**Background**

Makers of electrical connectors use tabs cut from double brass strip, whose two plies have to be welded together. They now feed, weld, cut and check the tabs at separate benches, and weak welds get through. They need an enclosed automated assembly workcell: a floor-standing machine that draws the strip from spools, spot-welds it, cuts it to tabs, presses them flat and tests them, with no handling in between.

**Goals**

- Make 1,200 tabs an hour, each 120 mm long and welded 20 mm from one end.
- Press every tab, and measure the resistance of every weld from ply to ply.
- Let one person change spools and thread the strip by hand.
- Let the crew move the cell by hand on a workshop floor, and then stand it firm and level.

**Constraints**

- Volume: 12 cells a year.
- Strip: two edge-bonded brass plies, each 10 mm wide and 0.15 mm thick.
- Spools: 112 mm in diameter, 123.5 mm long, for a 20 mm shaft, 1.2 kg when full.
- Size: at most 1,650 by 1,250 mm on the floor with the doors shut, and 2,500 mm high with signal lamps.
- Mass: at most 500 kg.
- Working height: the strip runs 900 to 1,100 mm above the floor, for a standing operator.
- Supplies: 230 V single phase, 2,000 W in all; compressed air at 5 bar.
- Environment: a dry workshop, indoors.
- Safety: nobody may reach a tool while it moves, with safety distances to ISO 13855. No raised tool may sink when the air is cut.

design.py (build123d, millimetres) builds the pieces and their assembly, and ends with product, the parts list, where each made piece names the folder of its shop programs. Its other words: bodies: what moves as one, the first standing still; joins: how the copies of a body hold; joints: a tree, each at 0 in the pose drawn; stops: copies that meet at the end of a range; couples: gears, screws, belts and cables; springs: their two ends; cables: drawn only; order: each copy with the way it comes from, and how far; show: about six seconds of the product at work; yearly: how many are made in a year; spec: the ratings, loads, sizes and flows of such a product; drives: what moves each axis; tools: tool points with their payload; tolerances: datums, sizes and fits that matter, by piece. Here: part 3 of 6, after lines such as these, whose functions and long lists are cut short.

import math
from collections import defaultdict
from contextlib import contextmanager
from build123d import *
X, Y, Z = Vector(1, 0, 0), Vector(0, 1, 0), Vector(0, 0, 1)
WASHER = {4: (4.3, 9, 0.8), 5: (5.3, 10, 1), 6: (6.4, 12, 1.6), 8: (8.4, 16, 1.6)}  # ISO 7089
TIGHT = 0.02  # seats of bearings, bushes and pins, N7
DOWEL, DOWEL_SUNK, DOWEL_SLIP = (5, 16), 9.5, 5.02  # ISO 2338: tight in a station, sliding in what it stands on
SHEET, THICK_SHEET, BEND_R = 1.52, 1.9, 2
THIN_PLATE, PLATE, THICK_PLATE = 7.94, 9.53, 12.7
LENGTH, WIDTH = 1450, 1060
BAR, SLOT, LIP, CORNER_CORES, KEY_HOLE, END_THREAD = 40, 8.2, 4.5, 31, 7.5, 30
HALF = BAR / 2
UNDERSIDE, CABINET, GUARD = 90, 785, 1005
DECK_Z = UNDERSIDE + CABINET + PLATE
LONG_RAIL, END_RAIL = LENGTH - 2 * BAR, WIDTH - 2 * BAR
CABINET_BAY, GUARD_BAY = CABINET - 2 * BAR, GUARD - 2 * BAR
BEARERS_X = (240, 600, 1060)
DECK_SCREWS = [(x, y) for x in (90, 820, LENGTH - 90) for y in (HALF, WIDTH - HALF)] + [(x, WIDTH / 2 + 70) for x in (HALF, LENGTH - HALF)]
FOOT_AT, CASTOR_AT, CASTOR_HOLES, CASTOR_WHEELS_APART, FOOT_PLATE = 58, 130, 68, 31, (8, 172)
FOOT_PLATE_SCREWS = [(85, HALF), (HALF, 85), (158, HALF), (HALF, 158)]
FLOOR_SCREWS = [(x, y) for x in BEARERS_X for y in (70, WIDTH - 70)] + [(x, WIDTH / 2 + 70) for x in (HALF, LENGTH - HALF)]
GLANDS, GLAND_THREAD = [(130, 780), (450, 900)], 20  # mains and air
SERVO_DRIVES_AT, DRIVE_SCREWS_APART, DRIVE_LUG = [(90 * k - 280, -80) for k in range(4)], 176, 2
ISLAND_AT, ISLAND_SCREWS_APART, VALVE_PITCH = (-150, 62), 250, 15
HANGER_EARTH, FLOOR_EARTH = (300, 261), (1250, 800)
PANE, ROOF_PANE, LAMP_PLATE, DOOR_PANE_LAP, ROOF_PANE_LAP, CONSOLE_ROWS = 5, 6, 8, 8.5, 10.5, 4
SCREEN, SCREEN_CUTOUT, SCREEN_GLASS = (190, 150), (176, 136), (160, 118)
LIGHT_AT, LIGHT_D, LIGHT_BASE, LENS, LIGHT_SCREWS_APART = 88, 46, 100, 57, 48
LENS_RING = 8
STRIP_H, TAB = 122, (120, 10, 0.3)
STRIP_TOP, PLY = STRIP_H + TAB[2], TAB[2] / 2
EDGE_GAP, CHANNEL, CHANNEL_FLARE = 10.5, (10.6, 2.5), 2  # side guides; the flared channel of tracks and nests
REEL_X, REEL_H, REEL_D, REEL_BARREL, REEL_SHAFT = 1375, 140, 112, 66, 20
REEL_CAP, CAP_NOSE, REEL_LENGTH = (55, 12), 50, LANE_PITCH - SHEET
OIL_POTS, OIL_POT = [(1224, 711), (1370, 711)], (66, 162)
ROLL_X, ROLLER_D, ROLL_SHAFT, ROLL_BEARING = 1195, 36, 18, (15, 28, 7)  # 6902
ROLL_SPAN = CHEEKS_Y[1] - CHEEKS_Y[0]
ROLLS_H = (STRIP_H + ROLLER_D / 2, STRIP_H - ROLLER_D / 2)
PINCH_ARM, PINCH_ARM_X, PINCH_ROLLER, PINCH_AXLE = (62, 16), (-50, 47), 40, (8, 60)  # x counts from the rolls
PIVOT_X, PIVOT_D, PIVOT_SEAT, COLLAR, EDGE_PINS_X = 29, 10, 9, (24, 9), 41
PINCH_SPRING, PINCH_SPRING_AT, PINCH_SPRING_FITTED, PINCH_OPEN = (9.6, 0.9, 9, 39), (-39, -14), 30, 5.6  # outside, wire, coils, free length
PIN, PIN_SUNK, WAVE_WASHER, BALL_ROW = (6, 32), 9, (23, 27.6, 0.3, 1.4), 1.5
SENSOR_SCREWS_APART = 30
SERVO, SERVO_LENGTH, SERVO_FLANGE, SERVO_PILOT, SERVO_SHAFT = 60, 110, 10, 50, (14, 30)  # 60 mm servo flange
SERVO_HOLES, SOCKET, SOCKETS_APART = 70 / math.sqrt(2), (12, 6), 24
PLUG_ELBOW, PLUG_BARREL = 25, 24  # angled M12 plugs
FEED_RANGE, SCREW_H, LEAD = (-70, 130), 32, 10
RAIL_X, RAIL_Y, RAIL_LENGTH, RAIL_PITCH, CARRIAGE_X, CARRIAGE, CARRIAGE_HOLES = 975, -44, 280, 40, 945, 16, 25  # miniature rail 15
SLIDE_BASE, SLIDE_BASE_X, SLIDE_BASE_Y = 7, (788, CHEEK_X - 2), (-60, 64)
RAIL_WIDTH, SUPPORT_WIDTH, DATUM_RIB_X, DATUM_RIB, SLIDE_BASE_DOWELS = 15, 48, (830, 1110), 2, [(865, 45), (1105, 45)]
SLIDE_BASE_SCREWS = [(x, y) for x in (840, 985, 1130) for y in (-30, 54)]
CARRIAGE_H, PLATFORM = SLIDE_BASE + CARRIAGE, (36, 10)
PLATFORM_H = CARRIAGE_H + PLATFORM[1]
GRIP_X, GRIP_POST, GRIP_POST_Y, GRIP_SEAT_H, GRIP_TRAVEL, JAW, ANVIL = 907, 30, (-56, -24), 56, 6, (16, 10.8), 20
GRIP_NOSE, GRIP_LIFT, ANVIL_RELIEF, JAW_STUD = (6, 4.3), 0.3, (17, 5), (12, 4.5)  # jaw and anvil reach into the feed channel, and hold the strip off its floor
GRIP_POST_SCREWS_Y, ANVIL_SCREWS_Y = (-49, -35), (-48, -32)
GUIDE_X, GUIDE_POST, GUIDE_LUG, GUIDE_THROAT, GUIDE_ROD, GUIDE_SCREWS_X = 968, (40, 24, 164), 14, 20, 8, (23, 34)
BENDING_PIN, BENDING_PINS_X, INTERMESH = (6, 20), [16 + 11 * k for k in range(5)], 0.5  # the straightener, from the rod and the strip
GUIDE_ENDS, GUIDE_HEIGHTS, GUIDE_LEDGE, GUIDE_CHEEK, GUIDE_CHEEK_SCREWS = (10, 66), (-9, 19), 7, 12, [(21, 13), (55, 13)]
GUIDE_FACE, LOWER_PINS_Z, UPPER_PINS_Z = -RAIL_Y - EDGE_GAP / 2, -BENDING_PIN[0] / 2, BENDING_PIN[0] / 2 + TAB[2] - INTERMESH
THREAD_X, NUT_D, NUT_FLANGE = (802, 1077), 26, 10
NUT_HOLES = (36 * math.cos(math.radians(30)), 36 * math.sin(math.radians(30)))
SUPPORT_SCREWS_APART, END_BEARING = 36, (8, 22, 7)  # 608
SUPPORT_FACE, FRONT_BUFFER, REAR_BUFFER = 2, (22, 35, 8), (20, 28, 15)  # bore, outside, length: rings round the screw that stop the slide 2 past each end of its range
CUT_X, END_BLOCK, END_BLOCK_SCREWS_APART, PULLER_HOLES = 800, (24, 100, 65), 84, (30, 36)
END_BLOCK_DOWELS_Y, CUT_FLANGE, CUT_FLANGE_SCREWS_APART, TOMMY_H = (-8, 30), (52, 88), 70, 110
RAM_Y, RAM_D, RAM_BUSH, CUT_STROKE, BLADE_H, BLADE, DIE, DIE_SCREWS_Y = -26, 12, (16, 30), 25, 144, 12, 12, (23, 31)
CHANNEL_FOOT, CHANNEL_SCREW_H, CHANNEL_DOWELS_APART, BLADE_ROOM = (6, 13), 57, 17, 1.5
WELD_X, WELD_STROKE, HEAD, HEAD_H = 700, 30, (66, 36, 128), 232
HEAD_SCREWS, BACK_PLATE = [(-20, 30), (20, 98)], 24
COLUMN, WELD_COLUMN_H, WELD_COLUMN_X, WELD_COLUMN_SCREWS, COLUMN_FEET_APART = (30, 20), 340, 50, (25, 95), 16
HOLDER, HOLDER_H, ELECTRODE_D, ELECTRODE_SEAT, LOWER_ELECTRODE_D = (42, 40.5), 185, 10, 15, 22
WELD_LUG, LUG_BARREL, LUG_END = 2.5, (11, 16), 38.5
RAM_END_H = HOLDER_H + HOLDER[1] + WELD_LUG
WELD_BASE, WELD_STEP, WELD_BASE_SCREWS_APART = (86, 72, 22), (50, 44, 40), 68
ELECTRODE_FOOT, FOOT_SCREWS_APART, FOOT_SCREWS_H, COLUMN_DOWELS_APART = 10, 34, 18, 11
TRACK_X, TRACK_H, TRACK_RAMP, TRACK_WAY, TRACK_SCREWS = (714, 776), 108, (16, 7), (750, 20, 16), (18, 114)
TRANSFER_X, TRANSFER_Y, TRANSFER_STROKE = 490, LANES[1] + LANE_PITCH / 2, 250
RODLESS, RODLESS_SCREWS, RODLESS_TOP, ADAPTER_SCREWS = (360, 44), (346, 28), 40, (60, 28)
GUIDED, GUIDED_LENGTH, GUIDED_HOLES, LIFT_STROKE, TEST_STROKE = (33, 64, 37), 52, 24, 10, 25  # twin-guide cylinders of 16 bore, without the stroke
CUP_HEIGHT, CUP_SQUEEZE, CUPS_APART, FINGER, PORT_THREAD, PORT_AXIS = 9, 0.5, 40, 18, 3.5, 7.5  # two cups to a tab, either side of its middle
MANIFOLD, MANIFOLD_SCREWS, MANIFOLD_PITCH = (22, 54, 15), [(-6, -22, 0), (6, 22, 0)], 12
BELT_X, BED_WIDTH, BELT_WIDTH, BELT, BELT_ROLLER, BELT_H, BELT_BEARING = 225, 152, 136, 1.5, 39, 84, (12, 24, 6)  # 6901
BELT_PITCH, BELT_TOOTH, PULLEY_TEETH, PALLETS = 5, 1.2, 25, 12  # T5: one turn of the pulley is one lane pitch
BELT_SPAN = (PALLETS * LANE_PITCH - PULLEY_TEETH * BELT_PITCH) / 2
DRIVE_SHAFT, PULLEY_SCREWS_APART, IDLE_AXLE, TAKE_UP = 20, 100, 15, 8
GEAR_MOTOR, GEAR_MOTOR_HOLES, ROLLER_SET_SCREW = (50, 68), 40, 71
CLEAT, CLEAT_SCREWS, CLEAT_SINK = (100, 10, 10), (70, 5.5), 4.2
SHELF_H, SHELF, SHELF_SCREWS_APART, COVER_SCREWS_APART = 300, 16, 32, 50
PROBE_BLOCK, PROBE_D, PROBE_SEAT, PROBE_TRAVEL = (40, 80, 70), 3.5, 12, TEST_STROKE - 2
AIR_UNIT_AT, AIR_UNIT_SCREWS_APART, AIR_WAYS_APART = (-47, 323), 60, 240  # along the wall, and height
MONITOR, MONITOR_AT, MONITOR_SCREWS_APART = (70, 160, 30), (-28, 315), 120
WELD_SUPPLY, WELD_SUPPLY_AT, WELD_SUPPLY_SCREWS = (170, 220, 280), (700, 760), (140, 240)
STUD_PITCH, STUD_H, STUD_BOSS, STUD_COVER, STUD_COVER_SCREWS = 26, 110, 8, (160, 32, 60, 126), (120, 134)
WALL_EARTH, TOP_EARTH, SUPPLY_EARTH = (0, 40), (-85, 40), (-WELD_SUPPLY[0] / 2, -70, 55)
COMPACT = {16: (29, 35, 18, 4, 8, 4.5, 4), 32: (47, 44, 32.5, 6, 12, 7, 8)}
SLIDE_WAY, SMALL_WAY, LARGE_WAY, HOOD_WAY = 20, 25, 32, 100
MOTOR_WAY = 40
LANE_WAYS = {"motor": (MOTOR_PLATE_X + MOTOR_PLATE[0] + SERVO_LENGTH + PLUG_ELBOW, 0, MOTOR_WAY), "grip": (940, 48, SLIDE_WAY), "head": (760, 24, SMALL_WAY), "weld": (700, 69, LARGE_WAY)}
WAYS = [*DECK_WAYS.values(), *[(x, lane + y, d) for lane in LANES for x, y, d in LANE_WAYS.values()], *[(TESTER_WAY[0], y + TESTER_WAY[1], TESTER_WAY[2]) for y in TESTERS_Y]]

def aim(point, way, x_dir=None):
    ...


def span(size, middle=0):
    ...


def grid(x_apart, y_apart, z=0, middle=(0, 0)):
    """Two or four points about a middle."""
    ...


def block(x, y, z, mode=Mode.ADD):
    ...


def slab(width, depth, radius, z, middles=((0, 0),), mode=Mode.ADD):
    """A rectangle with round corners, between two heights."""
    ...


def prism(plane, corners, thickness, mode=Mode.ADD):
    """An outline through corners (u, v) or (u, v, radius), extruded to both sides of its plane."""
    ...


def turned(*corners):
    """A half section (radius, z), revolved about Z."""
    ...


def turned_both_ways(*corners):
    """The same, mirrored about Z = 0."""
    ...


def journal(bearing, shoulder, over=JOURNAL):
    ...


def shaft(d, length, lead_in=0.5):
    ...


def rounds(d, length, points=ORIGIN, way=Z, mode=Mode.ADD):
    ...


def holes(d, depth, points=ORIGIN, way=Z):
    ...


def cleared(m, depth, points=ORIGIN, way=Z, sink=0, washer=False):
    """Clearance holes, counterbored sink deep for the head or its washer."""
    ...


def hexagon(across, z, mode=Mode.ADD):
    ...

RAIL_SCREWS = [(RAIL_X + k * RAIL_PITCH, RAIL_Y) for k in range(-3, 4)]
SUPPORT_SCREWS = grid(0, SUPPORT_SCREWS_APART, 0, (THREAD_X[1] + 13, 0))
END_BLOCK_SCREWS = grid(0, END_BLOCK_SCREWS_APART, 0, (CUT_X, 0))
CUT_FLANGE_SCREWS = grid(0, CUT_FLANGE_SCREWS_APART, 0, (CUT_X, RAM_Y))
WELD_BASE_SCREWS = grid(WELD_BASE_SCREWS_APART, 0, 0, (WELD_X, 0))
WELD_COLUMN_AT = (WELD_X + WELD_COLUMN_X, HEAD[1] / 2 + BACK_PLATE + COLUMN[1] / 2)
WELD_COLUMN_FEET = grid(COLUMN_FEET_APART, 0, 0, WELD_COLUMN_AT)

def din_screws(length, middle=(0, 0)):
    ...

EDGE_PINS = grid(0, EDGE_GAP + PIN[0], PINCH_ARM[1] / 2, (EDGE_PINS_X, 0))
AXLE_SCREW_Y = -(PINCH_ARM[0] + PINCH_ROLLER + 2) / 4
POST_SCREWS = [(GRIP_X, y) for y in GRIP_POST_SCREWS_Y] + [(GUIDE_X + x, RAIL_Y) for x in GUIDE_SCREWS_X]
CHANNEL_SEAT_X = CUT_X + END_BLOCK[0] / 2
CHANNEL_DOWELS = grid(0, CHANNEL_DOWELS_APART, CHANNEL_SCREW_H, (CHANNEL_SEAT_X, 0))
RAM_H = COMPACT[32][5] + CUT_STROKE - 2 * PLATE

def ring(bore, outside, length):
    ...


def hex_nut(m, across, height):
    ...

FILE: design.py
# ---------------------------------------------------------------- bought controls

def make_touch_panel():
    with BuildPart() as case:
        slab(*SCREEN, 4, (0, 6))
        slab(*SCREEN_GLASS, 1, (4, 6), mode=Mode.SUBTRACT)
    return case.part


def make_touch_panel_back():
    with BuildPart() as back:
        slab(SCREEN_CUTOUT[0] - 0.6, SCREEN_CUTOUT[1] - 0.6, 4, (-45, 0))
        for y in span(SCREEN_CUTOUT[1] - 0.6):
            block(span(20), span(8, y), (-PANE - 12, -PANE - 6), Mode.SUBTRACT)  # the clamps hook in here
    return back.part


def make_touch_glass():
    with BuildPart() as glass:
        slab(*SCREEN_GLASS, 1, (4, 5.8))
    return glass.part


def make_panel_clamp():
    with BuildPart() as clamp:
        block(span(30), (0, 14), (-12, 0))
        block(span(20), (-4, 0), (-12, -6))
    return clamp.part


def make_button_collar():
    with BuildPart() as collar:
        turned((0, -22), (11, -22), (11, 0), (14.75, 0), (14.75, 6), (13, 8), (0, 8))
    return collar.part


def make_button_cap():
    with BuildPart() as cap:
        turned((0, 8), (12.5, 8), (12.5, 16), (11, 18), (0, 18))
    return cap.part


def make_stop_mushroom():
    with BuildPart() as head:
        turned((0, 8), (12, 8), (12, 20), (20, 23), (20, 32), (16, 37), (8, 39), (0, 39))
    return head.part


def make_contact_block():
    with BuildPart() as contacts:  # with the ring nut that clamps the button in the pane
        rounds(29, 22, way=-Z)
        block(span(20), span(38), (-42, -22))
        holes(22, 22, way=-Z)
    return contacts.part


def make_stack_light_pole():
    with BuildPart() as pole:
        turned((0, 0), (33, 0), (33, 5), (14, 5), (7.5, 12), (7.5, 60), (LIGHT_D / 2 - 3, 60), (LIGHT_D / 2, 64), (LIGHT_D / 2, LIGHT_BASE), (0, LIGHT_BASE))
        holes(9, 60)
        cleared(4, 5, grid(LIGHT_SCREWS_APART, 0))
    return pole.part


def make_lens():
    with BuildPart() as lens:
        shaft(LIGHT_D, LENS - LENS_RING)
    return lens.part


def make_lens_ring():
    with BuildPart() as collar:  # the bayonet that joins two tiers
        shaft(LIGHT_D, LENS_RING)
    return collar.part


def make_stack_light_cap():
    with BuildPart() as cap:
        turned((0, 0), (LIGHT_D / 2, 0), (LIGHT_D / 2, 9), (LIGHT_D / 2 - 4, 14), (0, 14))
    return cap.part


def make_din_rail(length):
    with BuildPart() as rail:  # EN 60715, 35 x 7.5
        prism(Plane.YZ, [(-13.5, 0), (13.5, 0), (13.5, 6.5), (17.5, 6.5), (17.5, 7.5), (12.5, 7.5), (12.5, 1), (-12.5, 1), (-12.5, 7.5), (-17.5, 7.5), (-17.5, 6.5), (-13.5, 6.5)], length)
        holes(5.2, 1, din_screws(length))
    return rail.part


# Devices on the backplate: width, height, depth, sockets a row; and their places on the rails
DEVICES = {"Mains terminals": (24, 56, 50, 3), "Breaker": (36, 86, 72, 2), "Contactor": (45, 80, 88, 3), "Power supply": (63, 124, 114, 4), "Safety relay": (62, 100, 114, 11),
           "Controller": (180, 90, 84, 20), "Terminal strip": (110, 56, 50, 12), "Servo drive": (45, 160, 140, 4), "Belt driver": (28, 110, 80, 2), "Ohmmeter": (70, 90, 70, 2),
           "Earth bar": (120, 56, 40, 12)}
ON_RAILS = {"DIN rail": [("Terminal strip", -230), ("Controller", -60), ("Safety relay", 64), ("Power supply", 133), ("Contactor", 195), ("Contactor", 243), ("Breaker", 290), ("Mains terminals", 325)],
            "Short DIN rail": [("Belt driver", 50), ("Ohmmeter", 140), ("Earth bar", 240)]}


def sockets(name, side):
    width, height, depth, count = DEVICES[name][:4]
    return [((k + 0.5) * width / count - width / 2, side * (height / 2 - 8), depth - 18) for k in range(count)]


def device(name):
    width, height, depth = DEVICES[name][:3]
    with BuildPart() as case:
        block(span(width), span(height), (4, depth - 18))
        block(span(width), span(height - 34), (4, depth))
        block(span(width), span(35), (6.5, 7.5), Mode.SUBTRACT)
        block(span(width), span(32), (4, 6.5), Mode.SUBTRACT)
        holes(5, 5, sockets(name, 1) + sockets(name, -1), -Z)
    return case.part


def make_breaker():
    return device("Breaker")


def make_contactor():
    return device("Contactor")


def make_power_supply():
    return device("Power supply")


def make_safety_relay():
    return device("Safety relay")


def make_controller():
    return device("Controller")


def make_terminal_strip():
    return device("Terminal strip")


def make_servo_drive():
    with BuildPart() as case:  # its heat sink is screwed flat to the backplate
        add(device("Servo drive"))
        block(span(DEVICES["Servo drive"][0]), span(DEVICES["Servo drive"][1]), (0, 8))
        slab(DEVICES["Servo drive"][0], DRIVE_SCREWS_APART + 14, 3, (0, DRIVE_LUG))
        holes(5.2, DRIVE_LUG, grid(0, DRIVE_SCREWS_APART))
    return case.part


def make_mains_terminals():
    return device("Mains terminals")


def make_earth_bar():
    return device("Earth bar")


def make_ohmmeter():
    return device("Ohmmeter")


def make_belt_driver():
    return device("Belt driver")


VALVES = {name: (7 - k) * VALVE_PITCH for k, name in enumerate(("grip 1", "cutter 1", "weld 1", "vacuum", "cutter 2", "transfer", "weld 2", "grip 2", "lift", "cutter 3", "weld 3",
                                                                "press", "test 1", "test 2", "grip 3"))}
VALVE_PORTS, ISLAND_END = (28, 12), ISLAND_SCREWS_APART / 2 + 22

def make_valve_island():
    with BuildPart() as island:
        block(span(ISLAND_SCREWS_APART + 20), span(80), (0, 40))
        for x in VALVES.values():
            block(span(VALVE_PITCH - 2, x), (-55, 38), (40, 68))
        rounds(10, 10, [(x, 40, z) for x in VALVES.values() for z in VALVE_PORTS], Y)
        rounds(16, 14, [(-ISLAND_END, 28, 24)], X)  # air inlet
        block((-ISLAND_END, 0), (-36, 10), (20, 36))  # multi-pole socket
        holes(5, 12, grid(ISLAND_SCREWS_APART, 0))
    return island.part


def make_air_service_unit():
    with BuildPart() as unit:  # filter regulator, oiler and dump valve, along X
        block(span(AIR_UNIT_SCREWS_APART + 16), span(30), (0, 14))
        rounds(24, 190, [(-95, 0, 32)], X)
        for x in (-58, 0, 58):
            block(span(42, x), span(40), (11, 53))
        rounds(34, 66, [(-58, -20, 32), (0, -20, 32)], -Y)
        rounds(28, 36, [(-58, 20, 32)], Y)
        rounds(16, 24, [(0, 20, 32)], Y)
        rounds(36, 14, [(-58, 0, 53)])
        block(span(26, 58), (-68, -20), (18, 46))
        rounds(22, 34, [(71, -57, 32)], X)
        holes(5, 11, grid(AIR_UNIT_SCREWS_APART, 0))
    return unit.part


def make_weld_monitor():
    with BuildPart() as monitor:
        slab(*MONITOR[:2], 5, (0, MONITOR[2]))
        slab(50, 36, 2, (MONITOR[2] - 1, MONITOR[2]), [(0, 45)], Mode.SUBTRACT)
        holes(5, 12, grid(0, MONITOR_SCREWS_APART))
    return monitor.part


WELD_STUDS = [(STUD_PITCH * (k - 2.5), -WELD_SUPPLY[1] / 2, STUD_H) for k in range(6)]
WELD_TERMINALS = [Vector(p) - Y * STUD_BOSS for p in WELD_STUDS]
STUD_COVER_HOLES = grid(STUD_COVER_SCREWS[0], 0, STUD_COVER_SCREWS[1], (0, -WELD_SUPPLY[1] / 2))


def make_weld_supply():
    with BuildPart() as supply:
        slab(*WELD_SUPPLY[:2], 6, (0, WELD_SUPPLY[2]))
        slab(WELD_SUPPLY[0], WELD_SUPPLY_SCREWS[1] + 16, 6, (0, 2))
        rounds(18, STUD_BOSS, WELD_STUDS, -Y)
        holes(8, 16, WELD_TERMINALS, Y)
        holes(5, 11, STUD_COVER_HOLES, Y)
        holes(6, 12, [SUPPLY_EARTH], X)  # the case's earth terminal, its seat left bare
        for k in range(6):
            block(span(120), span(4, -WELD_SUPPLY[1] / 2), span(5, 170 + 14 * k), Mode.SUBTRACT)
        cleared(5, 2, grid(*WELD_SUPPLY_SCREWS))
    return supply.part


def make_terminal_cover():
    (width, depth, low, high), face = STUD_COVER, -WELD_SUPPLY[1] / 2
    with BuildPart() as cover:  # a cell for each lug, open below for its lead
        block(span(width), (face - depth, face), (low, high))
        block(span(width), (face - 2, face), (high, STUD_COVER_SCREWS[1] + 8))
        for x, _, _ in WELD_STUDS:
            block(span(STUD_PITCH - 2, x), (face - depth + 2, face), (low, high - 2), Mode.SUBTRACT)
        cleared(5, 2, STUD_COVER_HOLES, -Y)
    return cover.part


def make_strip_sensor():
    with BuildPart() as sensor:
        slab(44, 46, 3, (0, 12), [(-10, 0)])
        rounds(12, 20, [(-23, 0, 0)], -Z)
        cleared(4, 12, grid(0, SENSOR_SCREWS_APART, 12), -Z, sink=4)
    return sensor.part


def make_pallet_sensor():
    with BuildPart() as sensor:  # looks up at the returning pallets, and gives the belt its zero
        rounds(12, 60, [(0, 0, -25)])
        hexagon(17, (0, 4))
    return sensor.part


def make_sensor_nut():
    return hex_nut(12, 17, 4)


# ---------------------------------------------------------------- bought drives and guides

def make_reel():
    r, barrel, end = REEL_D / 2, REEL_BARREL / 2, REEL_LENGTH / 2
    with BuildPart() as reel:
        turned_both_ways((barrel, end - 13), (r - 1, end - 10), (r, end - 9), (r, end - 5), (r - 1, end - 4), (24, end - 4), (24, end), (REEL_SHAFT / 2 + 0.1, end))
    return reel.part


def make_oil_pot():
    with BuildPart() as pot:
        shaft(*OIL_POT, 2)
        holes(OIL_POT[0] - 6, OIL_POT[1] - 18, [(0, 0, 18)])
        holes(8, 14)
    return pot.part


def make_oil_pot_lid():
    with BuildPart() as lid:
        turned((0, -6), (OIL_POT[0] / 2 - 3, -6), (OIL_POT[0] / 2 - 3, 0), (38, 0), (38, 6), (20, 12), (0, 12))
    return lid.part


def make_feed_roller():
    with BuildPart() as drum:  # without the slit and screw of its clamp hub
        turned((0, -42), (13, -42), (13, -35), (ROLLER_D / 2 - 1, -35), (ROLLER_D / 2, -34), (ROLLER_D / 2, 34), (ROLLER_D / 2 - 1, 35), (0, 35))
        holes(ROLL_SHAFT, 77, [(0, 0, -42)])
    return drum.part


def roller(bore, outside, length):
    with BuildPart() as drum:
        turned_both_ways((outside / 2, length / 2 - 1), (outside / 2 - 1, length / 2), (bore / 2, length / 2))
    return drum.part


def idler_hub(bore, length, over):
    """The inner rings and spacers of a roller that comes with its bearings."""
    r = bore / 2
    with BuildPart() as hub:
        turned_both_ways((r + 3, length / 2 + 0.05), (r + 4.5, length / 2 + 0.05), (r + 4.5, over / 2), (r + 0.025, over / 2))
    return hub.part


def make_pinch_roller():
    return roller(PINCH_AXLE[0] + 6.1, ROLLER_D, PINCH_ROLLER)


def make_pinch_roller_hub():
    return idler_hub(PINCH_AXLE[0], PINCH_ROLLER, PINCH_ROLLER + 1.8)


def make_idle_pulley():
    return roller(IDLE_AXLE + 6.1, BELT_ROLLER, BELT_WIDTH)  # without its grooves


def make_idle_pulley_hub():
    return idler_hub(IDLE_AXLE, BELT_WIDTH, BED_WIDTH - 0.2)


PULLEY_SCREWS = [(BELT_ROLLER / 2, 0, z) for z in span(PULLEY_SCREWS_APART)]


def make_drive_pulley():
    with BuildPart() as pulley:  # without its grooves
        add(roller(DRIVE_SHAFT + TIGHT, BELT_ROLLER, BELT_WIDTH))
        holes(5, BELT_ROLLER / 2, PULLEY_SCREWS, -X)
    return pulley.part


def make_servo_stator():
    with BuildPart() as stator:
        slab(SERVO, SERVO, 4, (-SERVO_LENGTH + 28, 0))
        slab(SERVO - 4, SERVO - 4, 12, (-SERVO_LENGTH, -SERVO_LENGTH + 28))  # encoder cap
        slab(22, 22, 5, (-SERVO_LENGTH, -SERVO_FLANGE), [p[:2] for p in grid(SERVO, SERVO)], Mode.SUBTRACT)
        rounds(SERVO_PILOT - 0.03, 3)
        rounds(*SOCKET, grid(SOCKETS_APART, 0, -SERVO_LENGTH), -Z)  # keyed M12 sockets: power, encoder
        cleared(5, SERVO_FLANGE, grid(SERVO_HOLES, SERVO_HOLES), -Z)
        holes(SERVO_SHAFT[0] + 0.1, 83, [(0, 0, 3)], -Z)
        holes(32.6, 50.2, [(0, 0, -14.9)], -Z)
    return stator.part


def make_servo_rotor():
    d, length = SERVO_SHAFT
    with BuildPart() as rotor:
        turned((0, -79), (d / 2, -79), (d / 2, -65), (16, -65), (16, -15), (d / 2, -15), (d / 2, length - 0.5), (d / 2 - 0.5, length), (0, length))
        block((d / 2 - 0.5, d), span(d), (8, length), Mode.SUBTRACT)
    return rotor.part


def make_servo_plug():
    with BuildPart() as plug:  # its lead leaves along X
        rounds(18, 14, [(0, 0, 1)])
        rounds(15, PLUG_ELBOW + 7, [(0, 0, 1)])
        rounds(12, PLUG_BARREL, [(0, 0, PLUG_ELBOW)], X)
        holes(*SOCKET)
    return plug.part


def make_gear_motor():
    side, length = GEAR_MOTOR
    with BuildPart() as motor:
        slab(side, side, 3, (-length, 0))
        slab(20, 20, 4, (-length, -5), [p[:2] for p in grid(side, side)], Mode.SUBTRACT)
        rounds(BELT_BEARING[1] - 0.06, 1.5)
        rounds(*SOCKET, [(0, 0, -length)], -Z)
        cleared(4, 5, grid(GEAR_MOTOR_HOLES, GEAR_MOTOR_HOLES), -Z)
        holes(8.1, 22, [(0, 0, 1.5)], -Z)
        holes(20.2, 6.2, [(0, 0, -7.9)], -Z)
    return motor.part


def make_gear_motor_shaft():
    with BuildPart() as output:
        turned((0, -20), (4, -20), (4, -14), (10, -14), (10, -8), (4, -8), (4, 27.5), (3.5, 28), (0, 28))
        block((3.5, 5), span(8), (8, 28), Mode.SUBTRACT)
    return output.part


def rail_section(length, play, mode=Mode.ADD):
    side = RAIL_WIDTH / 2 + play
    half = [(side, -play), (side, 4.5), (side - 1.2, 5.8), (side - 1.2, 6.8), (side, 8), (side, 10 + play)]
    prism(Plane.YZ, half + [(-y, z) for y, z in reversed(half)], length, mode)


def make_feed_rail():
    with BuildPart() as rail:
        rail_section(RAIL_LENGTH, 0)
        holes(3.5, 10, [(x - RAIL_X, 0, 0) for x, _ in RAIL_SCREWS])
        holes(6, 4.5, [(x - RAIL_X, 0, 5.5) for x, _ in RAIL_SCREWS])
    return rail.part


def make_feed_carriage():
    with BuildPart() as carriage:
        block(span(43.4), span(32), (4, CARRIAGE))
        block(span(58.8), span(31), (4, CARRIAGE - 0.6))
        rail_section(60, 0.05, Mode.SUBTRACT)
        holes(3, 4, grid(CARRIAGE_HOLES, CARRIAGE_HOLES, CARRIAGE), -Z)
    return carriage.part


def make_ball_screw():
    thread = THREAD_X[1] - THREAD_X[0]
    with BuildPart() as screw:  # the fixed bearing's shoulder on Z = 0
        turned((0, -50), (3.5, -50), (4, -49.5), (4, -35), (5, -35), (5, 0), (6, 0), (6, thread), *journal(END_BEARING, thread, 0.008))
    return screw.part


def make_ball_nut():
    with BuildPart() as nut:
        rounds(46, NUT_FLANGE, way=-Z)
        block(span(46), span(28), (-NUT_FLANGE, 0), Mode.INTERSECT)
        turned((0, 0), (NUT_D / 2 - 0.01, 0), (NUT_D / 2 - 0.01, 27), (NUT_D / 2 - 1, 28), (0, 28))
        holes(12.2, 28 + NUT_FLANGE, [(0, 0, -NUT_FLANGE)])
        cleared(4, NUT_FLANGE, grid(*NUT_HOLES), -Z)
    return nut.part


def make_screw_support():
    with BuildPart() as housing:
        block((SUPPORT_FACE, 24), span(SUPPORT_WIDTH), (SLIDE_BASE, SCREW_H + 16))
        holes(16.1, 22, [(SUPPORT_FACE, 0, SCREW_H)], X)
        cleared(5, SCREW_H + 16, grid(0, SUPPORT_SCREWS_APART, SCREW_H + 16, (13, 0)), -Z, sink=17)
    return housing.part


def make_screw_support_inner():
    with BuildPart() as rings:  # collar, the inner rings of the bearing pair, and the lock nut
        for d, start, end in ((19, 0, 1.95), (16, 1.95, 24.05), (19, 24.05, 33)):
            rounds(d, end - start, [(start, 0, SCREW_H)], X)
        holes(10, 33, [(0, 0, SCREW_H)], X)
    return rings.part


def make_front_buffer():
    return ring(*FRONT_BUFFER)


def make_rear_buffer():
    return ring(*REAR_BUFFER)


def make_coupling():
    with BuildPart() as coupling:  # without the slits and screws of its clamp hubs
        turned((4, 0), (15, 0), (15, 12), (13.5, 12), (13.5, 22), (15, 22), (15, 34), (SERVO_SHAFT[0] / 2, 34), (SERVO_SHAFT[0] / 2, 17), (4, 17))
    return coupling.part


def elbows(points, way):
    """Flow-control elbows in a cylinder's ports."""
    rounds(9, 12, points, way)


def pilot_check(held, pilot, way):
    """A check valve on the port that carries the load, opened by a line from the other port: with the air dumped, nothing drops."""
    rounds(13, 10, [held], way)
    rounds(4, (Vector(pilot) - held).length, [Vector(held) + way * 6], Vector(pilot) - held)


def compact_body(bore, stroke):
    side, length, apart, thread, rod, _, _ = COMPACT[bore]
    length += stroke
    with BuildPart() as body:  # the rear face on Z = 0, the ports toward Y
        slab(side, side, side / 10, (0, length))
        for x in span(side):
            block(span(6, x), span(5.2), (10, length - 10), Mode.SUBTRACT)  # grooves for the end switches
        block(span(5.2), span(6, -side / 2), (10, length - 10), Mode.SUBTRACT)
        elbows([(0, side / 2, z) for z in (7, length - 7)], Y)
        holes(thread - 0.7, length, grid(apart, apart))
        holes(thread, 2 * thread, grid(apart, apart, length), -Z)
        holes(rod + 0.1, length - 10, [(0, 0, length)], -Z)
    return body.part


def compact_rod(bore, stroke):
    _, length, _, _, rod, shoulder, thread = COMPACT[bore]
    top = length + stroke + shoulder
    with BuildPart() as piston_rod:
        rounds(rod, top - 10.5, [(0, 0, top)], -Z)
        for x in span(2 * rod - 1.5):
            block(span(rod, x), span(rod), (top - shoulder + 1, top), Mode.SUBTRACT)  # spanner flats
        holes(thread, thread + 6, [(0, 0, top)], -Z)
    return piston_rod.part


def make_grip_cylinder():
    return compact_body(16, 10)


def make_grip_cylinder_rod():
    return compact_rod(16, 10)


def make_cutter_cylinder():
    side, length = COMPACT[32][0], COMPACT[32][1] + CUT_STROKE
    with BuildPart() as body:  # its rod points up, so the rear port carries the blade
        add(compact_body(32, CUT_STROKE))
        pilot_check((0, side / 2, 7), (0, side / 2, length - 7), Y)
    return body.part


def make_cutter_cylinder_rod():
    return compact_rod(32, CUT_STROKE)


def make_press_cylinder():
    side, length = COMPACT[32][0], COMPACT[32][1] + 100
    with BuildPart() as body:
        add(compact_body(32, 100))
        pilot_check((0, side / 2, length - 7), (0, side / 2, 7), Y)
    return body.part


def make_press_cylinder_rod():
    return compact_rod(32, 100)


GUIDED_RODS = (-23, 0, 23)


def guided_ports(stroke):
    return [(GUIDED[0] / 2, 0, z) for z in (14, GUIDED[2] + stroke - 14)]


def guided_body(stroke):
    with BuildPart() as body:
        slab(*GUIDED[:2], 2, (0, GUIDED[2] + stroke))
        holes(8.1, GUIDED[2] + stroke - 8, [(0, y, 8) for y in GUIDED_RODS])
        holes(5, 12, grid(0, GUIDED_HOLES))
        elbows(guided_ports(stroke), X)
    return body.part


def guided_yoke(stroke):
    top = GUIDED_LENGTH + stroke
    with BuildPart() as yoke:
        slab(26, GUIDED[1] - 2, 2, (top - 10, top))
        rounds(8, top - 10, [(0, y, 8.5) for y in GUIDED_RODS])
        holes(5, 10, grid(0, GUIDED_HOLES, top), -Z)
    return yoke.part


def make_guided_cylinder():
    with BuildPart() as body:
        add(guided_body(TEST_STROKE))
        pilot_check(*reversed(guided_ports(TEST_STROKE)), X)
    return body.part


def make_guided_cylinder_yoke():
    return guided_yoke(TEST_STROKE)


def make_lift_cylinder():
    with BuildPart() as body:
        add(guided_body(LIFT_STROKE))
        pilot_check(*guided_ports(LIFT_STROKE), X)
    return body.part


def make_lift_cylinder_yoke():
    return guided_yoke(LIFT_STROKE)


def rodless_section(length, play, mode=Mode.ADD):
    half = [(16 + play, 0), (16 + play, 16), (13 + play, 19), (16 + play, 22), (16 + play, 28 + play)]
    prism(Plane.YZ, half + [(-y, z) for y, z in reversed(half)], length, mode)


def make_rodless_cylinder():
    length, width = RODLESS
    with BuildPart() as barrel:
        rodless_section(length, 0)
        for x in span(length - 15):
            block(span(15, x), span(width), (0, 37))
        cleared(5, 37, grid(*RODLESS_SCREWS, 37), -Z, sink=5)
        elbows([(7.5 - length / 2, -width / 2, z) for z in (16, 28)], -Y)
    return barrel.part


def make_rodless_carriage():
    with BuildPart() as carriage:
        block(span(RODLESS[0] - 30 - TRANSFER_STROKE), span(RODLESS[1]), (12, RODLESS_TOP))
        rodless_section(RODLESS[0], 0.05, Mode.SUBTRACT)
        holes(5, 10, grid(*ADAPTER_SCREWS, RODLESS_TOP), -Z)
    return carriage.part


def make_suction_cup():
    with BuildPart() as cup:
        turned((0.9, 1 - CUP_HEIGHT), (3.4, -CUP_HEIGHT), (4, -CUP_HEIGHT), (2.75, -5.5), (2.75, -3), (0.9, -3))
    return cup.part


def make_cup_stem():
    with BuildPart() as stem:
        hexagon(8, (-3, 0))
        rounds(5, PORT_THREAD)
        holes(1.8, PORT_THREAD + 3, [(0, 0, -3)])
    return stem.part


def vacuum_fitting(*ways):
    with BuildPart() as fitting:
        turned((0, -PORT_THREAD), (2.5, -PORT_THREAD), (2.5, 0), (5.5, 0), (5.5, 13), (0, 13))
        for way in ways:
            rounds(9, 12, [(0, 0, PORT_AXIS)], way)
        holes(1.8, PORT_THREAD + PORT_AXIS, [(0, 0, -PORT_THREAD)])
        for way in ways:
            holes(4, 13.5, [Z * PORT_AXIS - way * 1.5], way)
    return fitting.part


def make_vacuum_fitting():
    return vacuum_fitting(X)


def make_vacuum_tee():
    return vacuum_fitting(X, -X)


def make_vacuum_manifold():
    width, length, height = MANIFOLD
    with BuildPart() as manifold:
        slab(width, length, 2, (0, height))
        holes(4, width, [(-width / 2, k * MANIFOLD_PITCH, height / 2) for k in (-1, 0, 1)], X)
        holes(4, length / 2 + MANIFOLD_PITCH + 3, [(0, -length / 2, height / 2)], Y)
        cleared(4, height, MANIFOLD_SCREWS)
    return manifold.part


HEAD_PORTS = (30, 100)


def make_weld_head():
    with BuildPart() as head:
        block(span(HEAD[0]), span(HEAD[1]), (0, HEAD[2]))
        chamfer(head.edges().filter_by(Axis.Z).group_by(Axis.Y)[0], 4)
        block(span(16.1), span(16.1), (0, 84), Mode.SUBTRACT)
        holes(6, 14, [(x, HEAD[1] / 2, z) for x, z in HEAD_SCREWS], -Y)
        elbows([(HEAD[0] / 2, 8, z) for z in HEAD_PORTS], X)
        pilot_check(*[(HEAD[0] / 2, 8, z) for z in HEAD_PORTS], X)
    return head.part


def make_weld_ram():
    end = RAM_END_H - HEAD_H
    with BuildPart() as ram:
        block(span(16), span(16), (end, 83))
        rounds(8, 12, [(0, 0, end)], -Z)
    return ram.part


def make_force_lock_ring():
    with BuildPart() as lock:
        turned((0, HEAD[2]), (15, HEAD[2]), (15, HEAD[2] + 8), (11, HEAD[2] + 12), (0, HEAD[2] + 12))
    return lock.part


def make_force_knob():
    with BuildPart() as knob:
        turned((0, HEAD[2] + 12), (8, HEAD[2] + 12), (12.5, HEAD[2] + 18), (12.5, HEAD[2] + 52), (10.5, HEAD[2] + 54), (0, HEAD[2] + 54))
    return knob.part


def make_test_probe():
    reach = SHELF_H - GUIDED_LENGTH - TEST_STROKE - PROBE_BLOCK[2] - PROBE_TRAVEL - STRIP_TOP
    with BuildPart() as probe:  # plunger, barrel and the receptacle with its press ring as one piece
        turned((0, -reach), (0.5, -reach), (1, 1 - reach), (1, 0), (PROBE_D / 2 + 0.04, 0), (PROBE_D / 2 + 0.04, PROBE_SEAT), (0, PROBE_SEAT))
    return probe.part


def make_belt():
    with BuildPart() as belt:  # without the teeth that lie in the pulleys
        with BuildSketch(Plane.YZ):
            with Locations((BELT_SPAN / 2, 0)):
                SlotCenterToCenter(BELT_SPAN, BELT_ROLLER + 2 * BELT)
                SlotCenterToCenter(BELT_SPAN, BELT_ROLLER, mode=Mode.SUBTRACT)
            for s in (-1, 1):
                with Locations(*[(k * BELT_PITCH, s * (BELT_ROLLER - BELT_TOOTH) / 2) for k in range(2, int(BELT_SPAN / BELT_PITCH) - 1)]):
                    Trapezoid(2.65, BELT_TOOTH, 70, rotation=90 + 90 * s)
        extrude(amount=BELT_WIDTH / 2, both=True)
    return belt.part


CLEAT_HOLES = grid(CLEAT_SCREWS[0], 0, CLEAT_SCREWS[1], (0, CLEAT[1] / 2))


def make_belt_cleat():
    length, width, height = CLEAT
    with BuildPart() as cleat:  # welded on by its narrow foot, so that the belt still bends
        prism(Plane.YZ, [(-2, 0), (2, 0), (width / 2, 2), (width / 2, height), (-width / 2, height), (-width / 2, 2)], length)
        holes(4, width, CLEAT_HOLES, -Y)  # brass inserts
    return cleat.part


# ---------------------------------------------------------------- places, bodies and order of assembly

AT, BODIES, JOINS, JOINTS, COUPLES, DRIVES, STOPS, ORDER = defaultdict(list), defaultdict(list, frame=[]), [], [], [], [], [], []
BENCH, SPRINGS, EARTH_LUGS = [ORDER], [], {}
SCREW_KINDS = {"Cap screw": "ISO4762", "Button screw": "ISO7380", "Countersunk screw": "ISO10642", "Set screw": "ISO4026", "Hex screw": "ISO4017"}


def deck(x, y, h=0):
    return Vector(x, y, DECK_Z + h)


def facing(point, out):
    """An upright face: Z out of it, Y up."""
    return aim(point, out, Z.cross(out))


def spot(place, *point):
    return (place * Pos(*point)).position


def copy_of(piece, place, body):
    AT[piece].append(place)
    BODIES[body].append(f"{piece}-{len(AT[piece])}")
    return BODIES[body][-1]


def step(names, way, travel, **words):
    BENCH[-1].append({"put": list(names), "from": way, "travel": travel, **words})
    return names


def put(piece, place, way=Z, travel=300, body="frame", **words):
    return step([copy_of(piece, place, body)], way, travel, **words)[0]


def put_all(piece, places, way=Z, travel=300, body="frame", **words):
    return step([copy_of(piece, place, body) for place in places], way, travel, **words)


def put_unit(parts, place, way=Z, travel=300):
    """The pieces of one bought unit: {piece: body}."""
    return step([copy_of(piece, place, body) for piece, body in parts.items()], way, travel)


def screws(size, points, out, body="frame", kind="Cap screw", travel=None, shaken=False, **words):
    """Screws that move or are shaken are locked by a nylon patch on the thread."""
    return put_all(f"{kind} {size}" + ", thread lock" * (shaken or body != "frame"), [aim(p, out) for p in points], out, travel or float(size.split("x")[1]) + 15, body, **words)


def screws_on_washers(m, length, points, out, body="frame", travel=None, **words):
    put_all(f"Washer M{m}", [aim(p, out) for p in points], out, travel or 15, body)
    screws(f"M{m}x{length}", [p + out * WASHER[m][2] for p in points], out, body, travel=travel, **words)


def earth_lug(owner, point, out, toward):
    EARTH_LUGS[owner] = aim(point, out, toward)
    put("Earth lug", EARTH_LUGS[owner], out, 15)
    return point + out * 0.8


def earth_point(owner, point, out, toward):
    put("Earth screw", aim(earth_lug(owner, point, out, toward), out), out, 25)


def earth_stud(sheet, point, inward, toward, thickness=SHEET):
    """A clinch stud, flush with the sheet's outer face at point."""
    JOINS.append([put("Earth stud", aim(point, inward), -inward, 20), sheet, "press"])
    put("Earth nut", aim(earth_lug(sheet, point + inward * thickness, inward, toward), inward), inward, 20)


def dowels(station, points, sunk=DOWEL_SUNK):
    JOINS.extend([pin, station, "press"] for pin in put_all("Dowel", [aim(p + Z * sunk, -Z) for p in points], -Z, 20))


def twist_in(piece, point, out, x_dir, body="frame"):
    """What enters a profile's slot and locks with a quarter turn."""
    return put(piece, aim(point, out, x_dir), out, 15, body, turn={"at": point, "axis": out, "angle": 90})


def hammer_nuts(points, out, slot):
    for point in points:
        twist_in("Hammer nut", Vector(point) - out * LIP, out, slot)


def slot_at(point):
    """The way of the rail or bearer that lies over or under a point."""
    return X if min(point[1], WIDTH - point[1]) < BAR else Y


@contextmanager
def bench(name, way=Z, travel=400):
    """Builds a group aside, then puts it in."""
    BENCH.append([])
    yield
    steps = BENCH.pop()
    BENCH[-1].append({"group": name, "steps": steps})
    step(["@" + name], way, travel)


def joint(name, kind, on, at, axis, **words):
    JOINTS.append({"name": name, "type": kind, "on": on, "moves": name, "at": at, "axis": axis, **words})


def drive(name, by, rated, peak, speed):
    DRIVES.append({"joint": name, "by": by, "rated": rated, "peak": peak, "speed": speed})


def bearing(size, place, body, way):
    return put_unit({f"{size} bearing inner": body, f"{size} bearing outer": "frame"}, place, way, 40)


def central_bolts(start, way, length):
    put("Central bolt", aim(start - way * LIP, -way), -way, 35)
    put("Central bolt", aim(start + way * (length + LIP), way), way, 35)


def member(piece, start, way, length, come=Z, travel=50):
    """A profile with a bolt in each end, which slides into the slots of its neighbours."""
    put(piece, Pos(start) if way == Z else facing(start, way), come, travel)
    central_bolts(start, way, length)


def ladder(rails, post, start, way, length, height, post_at=None):
    """Two rails with a post between them; start is the middle of the lower rail's end."""
    member(post, start + way * (post_at or length / 2) + Z * HALF, Z, height, Z, height)
    for piece, rise in zip(rails, (0, height + BAR)):
        member(piece, start + Z * rise, way, length, way, length)


def place_cabinet():
    low, rails, ends = UNDERSIDE + HALF, ("Base rail",) * 2, ("End rail",) * 2
    ladder(rails, "Base middle post", Vector(BAR, HALF, low), X, LONG_RAIL, CABINET_BAY)
    for x in reversed(BEARERS_X):
        for z in (low, low + CABINET - BAR):
            with bench(f"bearer {len(AT['Bearer']) + 1}", -X, x):
                member("Bearer", Vector(x, BAR, z), Y, END_RAIL)
    with bench("cabinet rear", X, LENGTH):
        ladder(rails, "Base middle post", Vector(BAR, WIDTH - HALF, low), X, LONG_RAIL, CABINET_BAY)
    put_all("Base post", [Pos(*p) for p in grid(LENGTH - BAR, WIDTH - BAR, UNDERSIDE, (LENGTH / 2, WIDTH / 2))], Z, CABINET + 10)
    for name, x in (("cabinet door end", HALF), ("cabinet reel end", LENGTH - HALF)):
        with bench(name, Z, CABINET + 10):
            ladder(ends, "Base middle post", Vector(x, BAR, low), Y, END_RAIL, CABINET_BAY)
    for point in DECK_SCREWS:
        hammer_nuts([deck(*point, -PLATE)], Z, slot_at(point))
    put("Deck", Pos(deck(0, 0, -PLATE)), Z, 20)
    screws("M6x20", [deck(*p) for p in DECK_SCREWS], Z, kind="Countersunk screw")
    for piece, size in (("Small deck bush", SMALL_WAY), ("Large deck bush", LARGE_WAY), ("Motor deck bush", MOTOR_WAY), ("Hood deck bush", HOOD_WAY)):
        put_all(piece, [Pos(deck(x, y)) for x, y, d in WAYS if d == size], Z, 20)


def place_floor():
    """The cabinet stands on trestles until the stations are screwed on from below."""
    for point in FLOOR_SCREWS:
        hammer_nuts([(*point, UNDERSIDE)], -Z, slot_at(point))
    with bench("floor", -Z, 40):
        earth_stud(put("Floor", Pos(0, 0, UNDERSIDE - SHEET)), Vector(*FLOOR_EARTH, UNDERSIDE - SHEET), Z, X)
        put_all("Cable gland", [aim((*p, UNDERSIDE - SHEET), -Z) for p in GLANDS], -Z, 20)
        put_all("Gland nut", [Pos(*p, UNDERSIDE) for p in GLANDS], Z, 20)
    screws("M6x12", [(*p, UNDERSIDE - SHEET) for p in FLOOR_SCREWS], -Z)
    for k, corner in enumerate(((0, 0), (LENGTH, 0), (LENGTH, WIDTH), (0, WIDTH))):
        plate = Pos(*corner, UNDERSIDE - PLATE) * Rot(0, 0, 90 * k)
        fixings, foot, castor = [spot(plate, *p, 0) for p in FOOT_PLATE_SCREWS], spot(plate, FOOT_AT, FOOT_AT, 0), spot(plate, CASTOR_AT, CASTOR_AT, 0)
        for point in fixings:
            hammer_nuts([point + Z * PLATE], -Z, slot_at(tuple(point)))
        put("Foot plate", plate, -Z, 20)
        screws("M6x20", fixings, -Z)
        seat = Pos(castor) * Rot(0, 0, 180 if corner[0] else -90)
        step([copy_of("Castor fork", seat, "frame"), *[copy_of("Castor wheel", seat * Pos(0, y, 0), "frame") for y in span(CASTOR_WHEELS_APART)]], -Z, 20)
        screws("M6x12", grid(CASTOR_HOLES, CASTOR_HOLES, castor.Z - 3, tuple(castor)), -Z, travel=14)
        put("Foot nut", aim(foot, -Z), -Z, 20)
        put("Levelling foot", Pos(foot.X, foot.Y, 0), -Z, 50)


def from_below(size, points):
    screws(size, [deck(p[0], p[1], -PLATE) for p in points], -Z)

def place_feed(n, lane):
    slide, spindle, grip = f"feed {n}", f"feed screw {n}", f"grip {n}"

    def at(x, y=0, h=0):
        return deck(x, lane + y, h)

    with bench(f"slide base {n}", Z, 100):
        dowels(put("Slide base", Pos(at(0))), [at(*p) for p in SLIDE_BASE_DOWELS], SLIDE_BASE)
    screws("M4x12", [at(x, y, SLIDE_BASE - 3) for x, y in SLIDE_BASE_SCREWS], Z, shaken=True)
    put("Slide bush", Pos(at(*LANE_WAYS["grip"][:2], SLIDE_BASE)), Z, 30)
    _, carriage = step([copy_of("Feed rail", Pos(at(RAIL_X, RAIL_Y, SLIDE_BASE)), "frame"), copy_of("Feed carriage", Pos(at(CARRIAGE_X, RAIL_Y, SLIDE_BASE)), slide)], Z, 50)
    for points, shift in ((RAIL_SCREWS[:4], FEED_RANGE[1]), (RAIL_SCREWS[4:], FEED_RANGE[0])):
        screws("M3x12", [at(x, y, SLIDE_BASE + 5.5) for x, y in points], Z, aside={carriage: X * shift})
    with bench(f"platform {n}"):
        put("Feed platform", Pos(at(CARRIAGE_X, RAIL_Y, CARRIAGE_H)), body=slide)
        put("Grip post", Pos(at(GRIP_X)), body=slide)
        put("Guide post", Pos(at(GUIDE_X, RAIL_Y, PLATFORM_H)), body=slide)
        screws("M5x20", [at(x, y, CARRIAGE_H) for x, y in POST_SCREWS], -Z, slide)
        cylinder = put_unit({"Grip cylinder": slide, "Grip cylinder rod": grip}, Pos(at(GRIP_X, 0, GRIP_SEAT_H)))
        screws("M3x50", [at(*p) for p in grid(COMPACT[16][2], COMPACT[16][2], GRIP_SEAT_H + COMPACT[16][1] + 10, (GRIP_X, 0))[1::2]], Z, slide)
        jaw = at(GRIP_X, 0, STRIP_H + GRIP_LIFT - GRIP_TRAVEL - JAW[1])
        put("Jaw stud", Pos(jaw + Z * JAW_STUD[1]), Z, 30, grip)  # it gets thread lock; a spanner holds the rod while a pin spanner tightens the jaw
        put("Grip jaw", Pos(jaw), body=grip)
    screws("M3x10", [at(*p) for p in grid(CARRIAGE_HOLES, CARRIAGE_HOLES, PLATFORM_H - 3.4, (CARRIAGE_X, RAIL_Y))], Z, slide)
    with bench(f"end block {n}", Z, 100):
        end = put("End block", Pos(at(CUT_X)))
        dowels(end, [at(CUT_X, y, SLIDE_BASE) for y in END_BLOCK_DOWELS_Y])
        JOINS.append([put("Ram bush", aim(at(CUT_X, RAM_Y, END_BLOCK[2]), -Z)), end, "press"])
        JOINS.append([put("Front buffer", aim(at(CUT_X + END_BLOCK[0] / 2, 0, SCREW_H), X), X, 20), end, "glue"])
        JOINS.extend([pin, end, "press"] for pin in put_all("Dowel", [aim(at(*p) - X * DOWEL_SUNK, X) for p in CHANNEL_DOWELS], X, 20))
        put("Feed channel", Pos(at(0)), X, 20)
        screws("M4x16", [at(CHANNEL_SEAT_X + CHANNEL_FOOT[0], 0, CHANNEL_SCREW_H)], X, kind="Countersunk screw", shaken=True)
    screws("M5x40", [at(x, y, END_BLOCK[2] - 33) for x, y, _ in END_BLOCK_SCREWS], Z, travel=80, shaken=True)
    put("Grip anvil", Pos(at(GRIP_X, 0, STRIP_TOP)), body=slide)
    screws("M5x20", [at(GRIP_X, y, STRIP_TOP + ANVIL - 10) for y in ANVIL_SCREWS_Y], Z, slide)  # tightened with the rib between two shims in the feed channel
    rod = at(GUIDE_X + GUIDE_ROD, RAIL_Y)
    with bench(f"strip guide {n}", Y, 60):
        body = put("Strip guide", Pos(rod + Z * STRIP_H), body=slide)
        face, sunk = rod + (0, GUIDE_FACE, STRIP_H), BENDING_PIN[1] / 2
        JOINS.extend([pin, body, "press"] for pin in put_all("Bending pin", [aim(face + (x, -sunk, LOWER_PINS_Z), Y) for x in BENDING_PINS_X[::2]], Y, 15, slide))
        with bench(f"guide cheek {n}", Y, 20):
            plate = put("Guide cheek", Pos(face + Y * EDGE_GAP), body=slide)
            JOINS.extend([pin, plate, "press"] for pin in put_all("Bending pin", [aim(face + (x, EDGE_GAP + sunk, UPPER_PINS_Z), -Y) for x in BENDING_PINS_X[1::2]], -Y, 15, slide))
        screws_on_washers(4, 20, [face + (x, EDGE_GAP + GUIDE_CHEEK, z) for x, z in GUIDE_CHEEK_SCREWS], Y, slide)
    put("Guide rod", Pos(rod + Z * PLATFORM_H), body=slide)
    screws("M4x8", [rod + (0, -GUIDE_ROD / 2 - 8, h) for h in (STRIP_H, PLATFORM_H + GUIDE_POST[2] - GUIDE_LUG / 2)], -Y, slide, "Set screw")
    nut_face = GRIP_X + GRIP_POST / 2
    screw, nut = step([copy_of("Ball screw", aim(at(THREAD_X[1], 0, SCREW_H), -X), spindle), copy_of("Ball nut", aim(at(nut_face, 0, SCREW_H), -X, Y), slide)], X, 340)
    screws("M4x20", [at(nut_face + NUT_FLANGE, y, SCREW_H + h) for y, h, _ in grid(*NUT_HOLES)], X, slide)
    with bench(f"screw support {n}", X, 70):
        support, _ = put_unit({"Screw support": "frame", "Screw support inner": spindle}, Pos(at(THREAD_X[1])))
        JOINS.append([put("Rear buffer", aim(at(THREAD_X[1] + SUPPORT_FACE, 0, SCREW_H), -X), -X, 20), support, "glue"])
    screws("M5x30", [at(x, y, SCREW_H - 1) for x, y, _ in SUPPORT_SCREWS], Z)
    coupling = put("Coupling", aim(at(THREAD_X[1] + 36, 0, SCREW_H), X), X, 30, spindle)
    JOINS.append([coupling, screw, "clamp"])
    joint(slide, "slide", "frame", at(CARRIAGE_X, RAIL_Y, SLIDE_BASE + CARRIAGE / 2), X, range=FEED_RANGE)
    joint(spindle, "hinge", "frame", at(THREAD_X[1], 0, SCREW_H), X)
    joint(grip, "slide", slide, at(GRIP_X, 0, GRIP_SEAT_H), Z, range=[0, GRIP_TRAVEL])
    COUPLES.append({"follows": spindle, "drive": slide, "ratio": -360 / LEAD, "between": [screw, nut], "unit": True})
    drive(grip, cylinder, 100, 121, 60)


def place_lane(n, lane):
    cutter, top, length = f"cutter {n}", END_BLOCK[2], COMPACT[32][1] + CUT_STROKE
    ram = deck(CUT_X, lane + RAM_Y)
    rear = Pos(ram - Z * (2 * PLATE + length)) * Rot(0, 0, -90)
    place_feed(n, lane)
    inner, _ = bearing("End", aim(deck(THREAD_X[0], lane, SCREW_H), -X), f"feed screw {n}", -X)
    JOINS.append([inner, f"Ball screw-{n}", "press"])
    put("Cutter die", Pos(deck(CUT_X + DIE / 2, lane, top)))
    screws("M4x16", [deck(CUT_X + DIE / 2, lane + y, top + 8) for y in DIE_SCREWS_Y], Z, shaken=True)  # tightened with the blade down, which sets the die
    with bench(f"cutter drive {n}", -Z, 170):  # the stud gets thread lock; a spanner holds the rod while a tommy bar tightens the ram
        cylinder = step([copy_of("Cutter cylinder", rear, "frame"), copy_of("Cutter cylinder rod", rear * Pos(0, 0, CUT_STROKE), cutter)], -Z, 60)
        put("Cutter flange", Pos(ram - Z * PLATE), Z, 40)
        screws("M6x20", [ram + p for p in grid(COMPACT[32][2], COMPACT[32][2], -PLATE)], Z, kind="Countersunk screw", shaken=True)
        put("Ram stud", Pos(ram + Z * (RAM_H + 12.5)), Z, 30, cutter)
        put("Cutter ram", Pos(ram + Z * RAM_H), Z, 30, cutter)
    screws_on_washers(6, 20, [deck(x, lane + y, -2 * PLATE) for x, y, _ in CUT_FLANGE_SCREWS], -Z, shaken=True)
    put("Cutter blade", Pos(deck(CUT_X, lane, BLADE_H)), body=cutter)
    screws("M6x20", [ram + Z * (BLADE_H + BLADE)], Z, cutter)
    joint(cutter, "slide", "frame", ram + Z * top, -Z, range=[0, CUT_STROKE])
    drive(cutter, cylinder, 345, 415, 125)


def place_welder(n, lane):
    weld, axis = f"weld {n}", deck(WELD_X, lane)
    head, back = axis + Z * HEAD_H, HEAD[1] / 2 + BACK_PLATE
    with bench(f"lower electrode {n}"):
        put("Electrode foot", Pos(axis + Z * WELD_STEP[2]))
        put("Weld lug", aim(axis + Z * WELD_STEP[2], Z, Y))
        put("Lower electrode", Pos(axis + Z * (WELD_STEP[2] + WELD_LUG)))
        screws_on_washers(8, 25, [axis + Z * (WELD_STEP[2] - ELECTRODE_FOOT)], -Z, shaken=True)
        put("Electrode base", Pos(axis), -Z, 30)
        screws_on_washers(5, 20, [axis + p for p in grid(FOOT_SCREWS_APART, 0, FOOT_SCREWS_H)], -Z, travel=45, shaken=True)
    screws_on_washers(6, 25, [deck(x, lane + y, WELD_BASE[2] - 7) for x, y, _ in WELD_BASE_SCREWS], Z)
    with bench(f"weld head {n}"):
        unit = put_unit({"Weld head": "frame", "Weld ram": weld, "Force lock ring": "frame", "Force knob": "frame"}, Pos(head))
        put("Weld lug", aim(axis + Z * RAM_END_H, -Z, Y), -Z, 30, weld)
        put("Electrode holder", Pos(axis + Z * HOLDER_H), -Z, 30, weld)
        put("Upper electrode", Pos(axis + Z * (STRIP_TOP + WELD_STROKE)), -Z, 30, weld)
        screws("M4x12", [axis + (ELECTRODE_D / 2 + 12, 0, HOLDER_H + ELECTRODE_SEAT - 6)], X, weld, "Set screw")
        put("Head plate", Pos(head + Y * HEAD[1] / 2), Y, 20)
        screws("M6x25", [head + (x, back - 10, z) for x, z in HEAD_SCREWS], Y)
        foot = deck(WELD_COLUMN_AT[0], lane + WELD_COLUMN_AT[1])
        dowels(put("Weld column", Pos(foot), Y, 20), [foot + p for p in grid(0, COLUMN_DOWELS_APART)])
        screws("M6x30", [head + (WELD_COLUMN_X, back + COLUMN[1], z) for z in WELD_COLUMN_SCREWS], Y)
        put("Strip track", Pos(deck(0, lane)), -Y, 20)
        screws("M5x30", [foot + p for p in grid(TRACK_SCREWS[0], 0, TRACK_SCREWS[1], (0, COLUMN[1] / 2))], Y)
    from_below("M6x20", [(x, lane + y) for x, y, _ in WELD_COLUMN_FEET])
    joint(weld, "slide", "frame", head, -Z, range=[0, WELD_STROKE])  # the piston goes 5 further, against the head's force spring
    drive(weld, unit[:2], 400, 483, 100)


def servo(point, way, x_dir, body):
    flange = aim(point, way, x_dir)
    motor = put_unit({"Servo stator": "frame", "Servo rotor": body}, flange, -way, 50)
    screws("M5x20", [spot(flange, *p) for p in grid(SERVO_HOLES, SERVO_HOLES, -SERVO_FLANGE)], -way, travel=SERVO_LENGTH + 15, shaken=True)
    put_all("Servo plug", [aim(spot(flange, *p), -way, -Z) for p in grid(SOCKETS_APART, 0, -SERVO_LENGTH)], -way, 15)
    return motor


def place_pinch_arm(n, lane, pivot):
    arm, roll, middle = f"pinch arm {n}", f"pinch roll {n}", deck(ROLL_X, lane, ROLLS_H[1])

    def collar(s):
        JOINS.append([put("Clamp collar", aim(middle + (PIVOT_X, s * (PINCH_ARM[0] / 2 + 0.05), 0), Y * s), Y, ROLL_SPAN + 20), pivot, "clamp"])

    collar(-1)
    with bench(arm, Y, ROLL_SPAN + 20):
        lever = put("Pinch arm", Pos(middle), body=arm)
        put_unit({"Pinch roller": roll, "Pinch roller hub": arm}, aim(middle, Y), Z, 40)
        put("Pinch axle", aim(middle - Y * PINCH_AXLE[1] / 2, Y), Y, 70, arm)
        screws("M4x6", [middle + (0, AXLE_SCREW_Y, PINCH_AXLE[0] / 2 + 6)], Z, arm, "Set screw")
        JOINS.extend([pin, lever, "press"] for pin in put_all("Guide pin", [Pos(middle + p - Z * PIN_SUNK) for p in EDGE_PINS], Z, 15, arm))
    collar(1)
    joint(arm, "hinge", "frame", middle + X * PIVOT_X, -Y, range=[0, PINCH_OPEN])
    joint(roll, "hinge", arm, middle, Y)
    COUPLES.append({"follows": roll, "drive": "pull", "ratio": -1, "between": [f"Pinch roller-{n}", f"Feed roller-{n}"], "friction": True})


def place_pinch_spring(n, seat, pin):
    arm, top = f"pinch arm {n}", seat + Z * PINCH_SPRING_FITTED
    SPRINGS.append({"copy": put("Pinch spring", Pos(seat), Z, 50), "from": ["frame", seat], "to": [arm, top]})
    screw, = screws("M12x12", [top + Z * 12], Z, arm, "Set screw")
    STOPS.extend([{"joint": arm, "at": 0, "between": [f"Pinch roller-{n}", f"Feed roller-{n}"]}, {"joint": arm, "at": PINCH_OPEN, "between": [screw, pin]}])
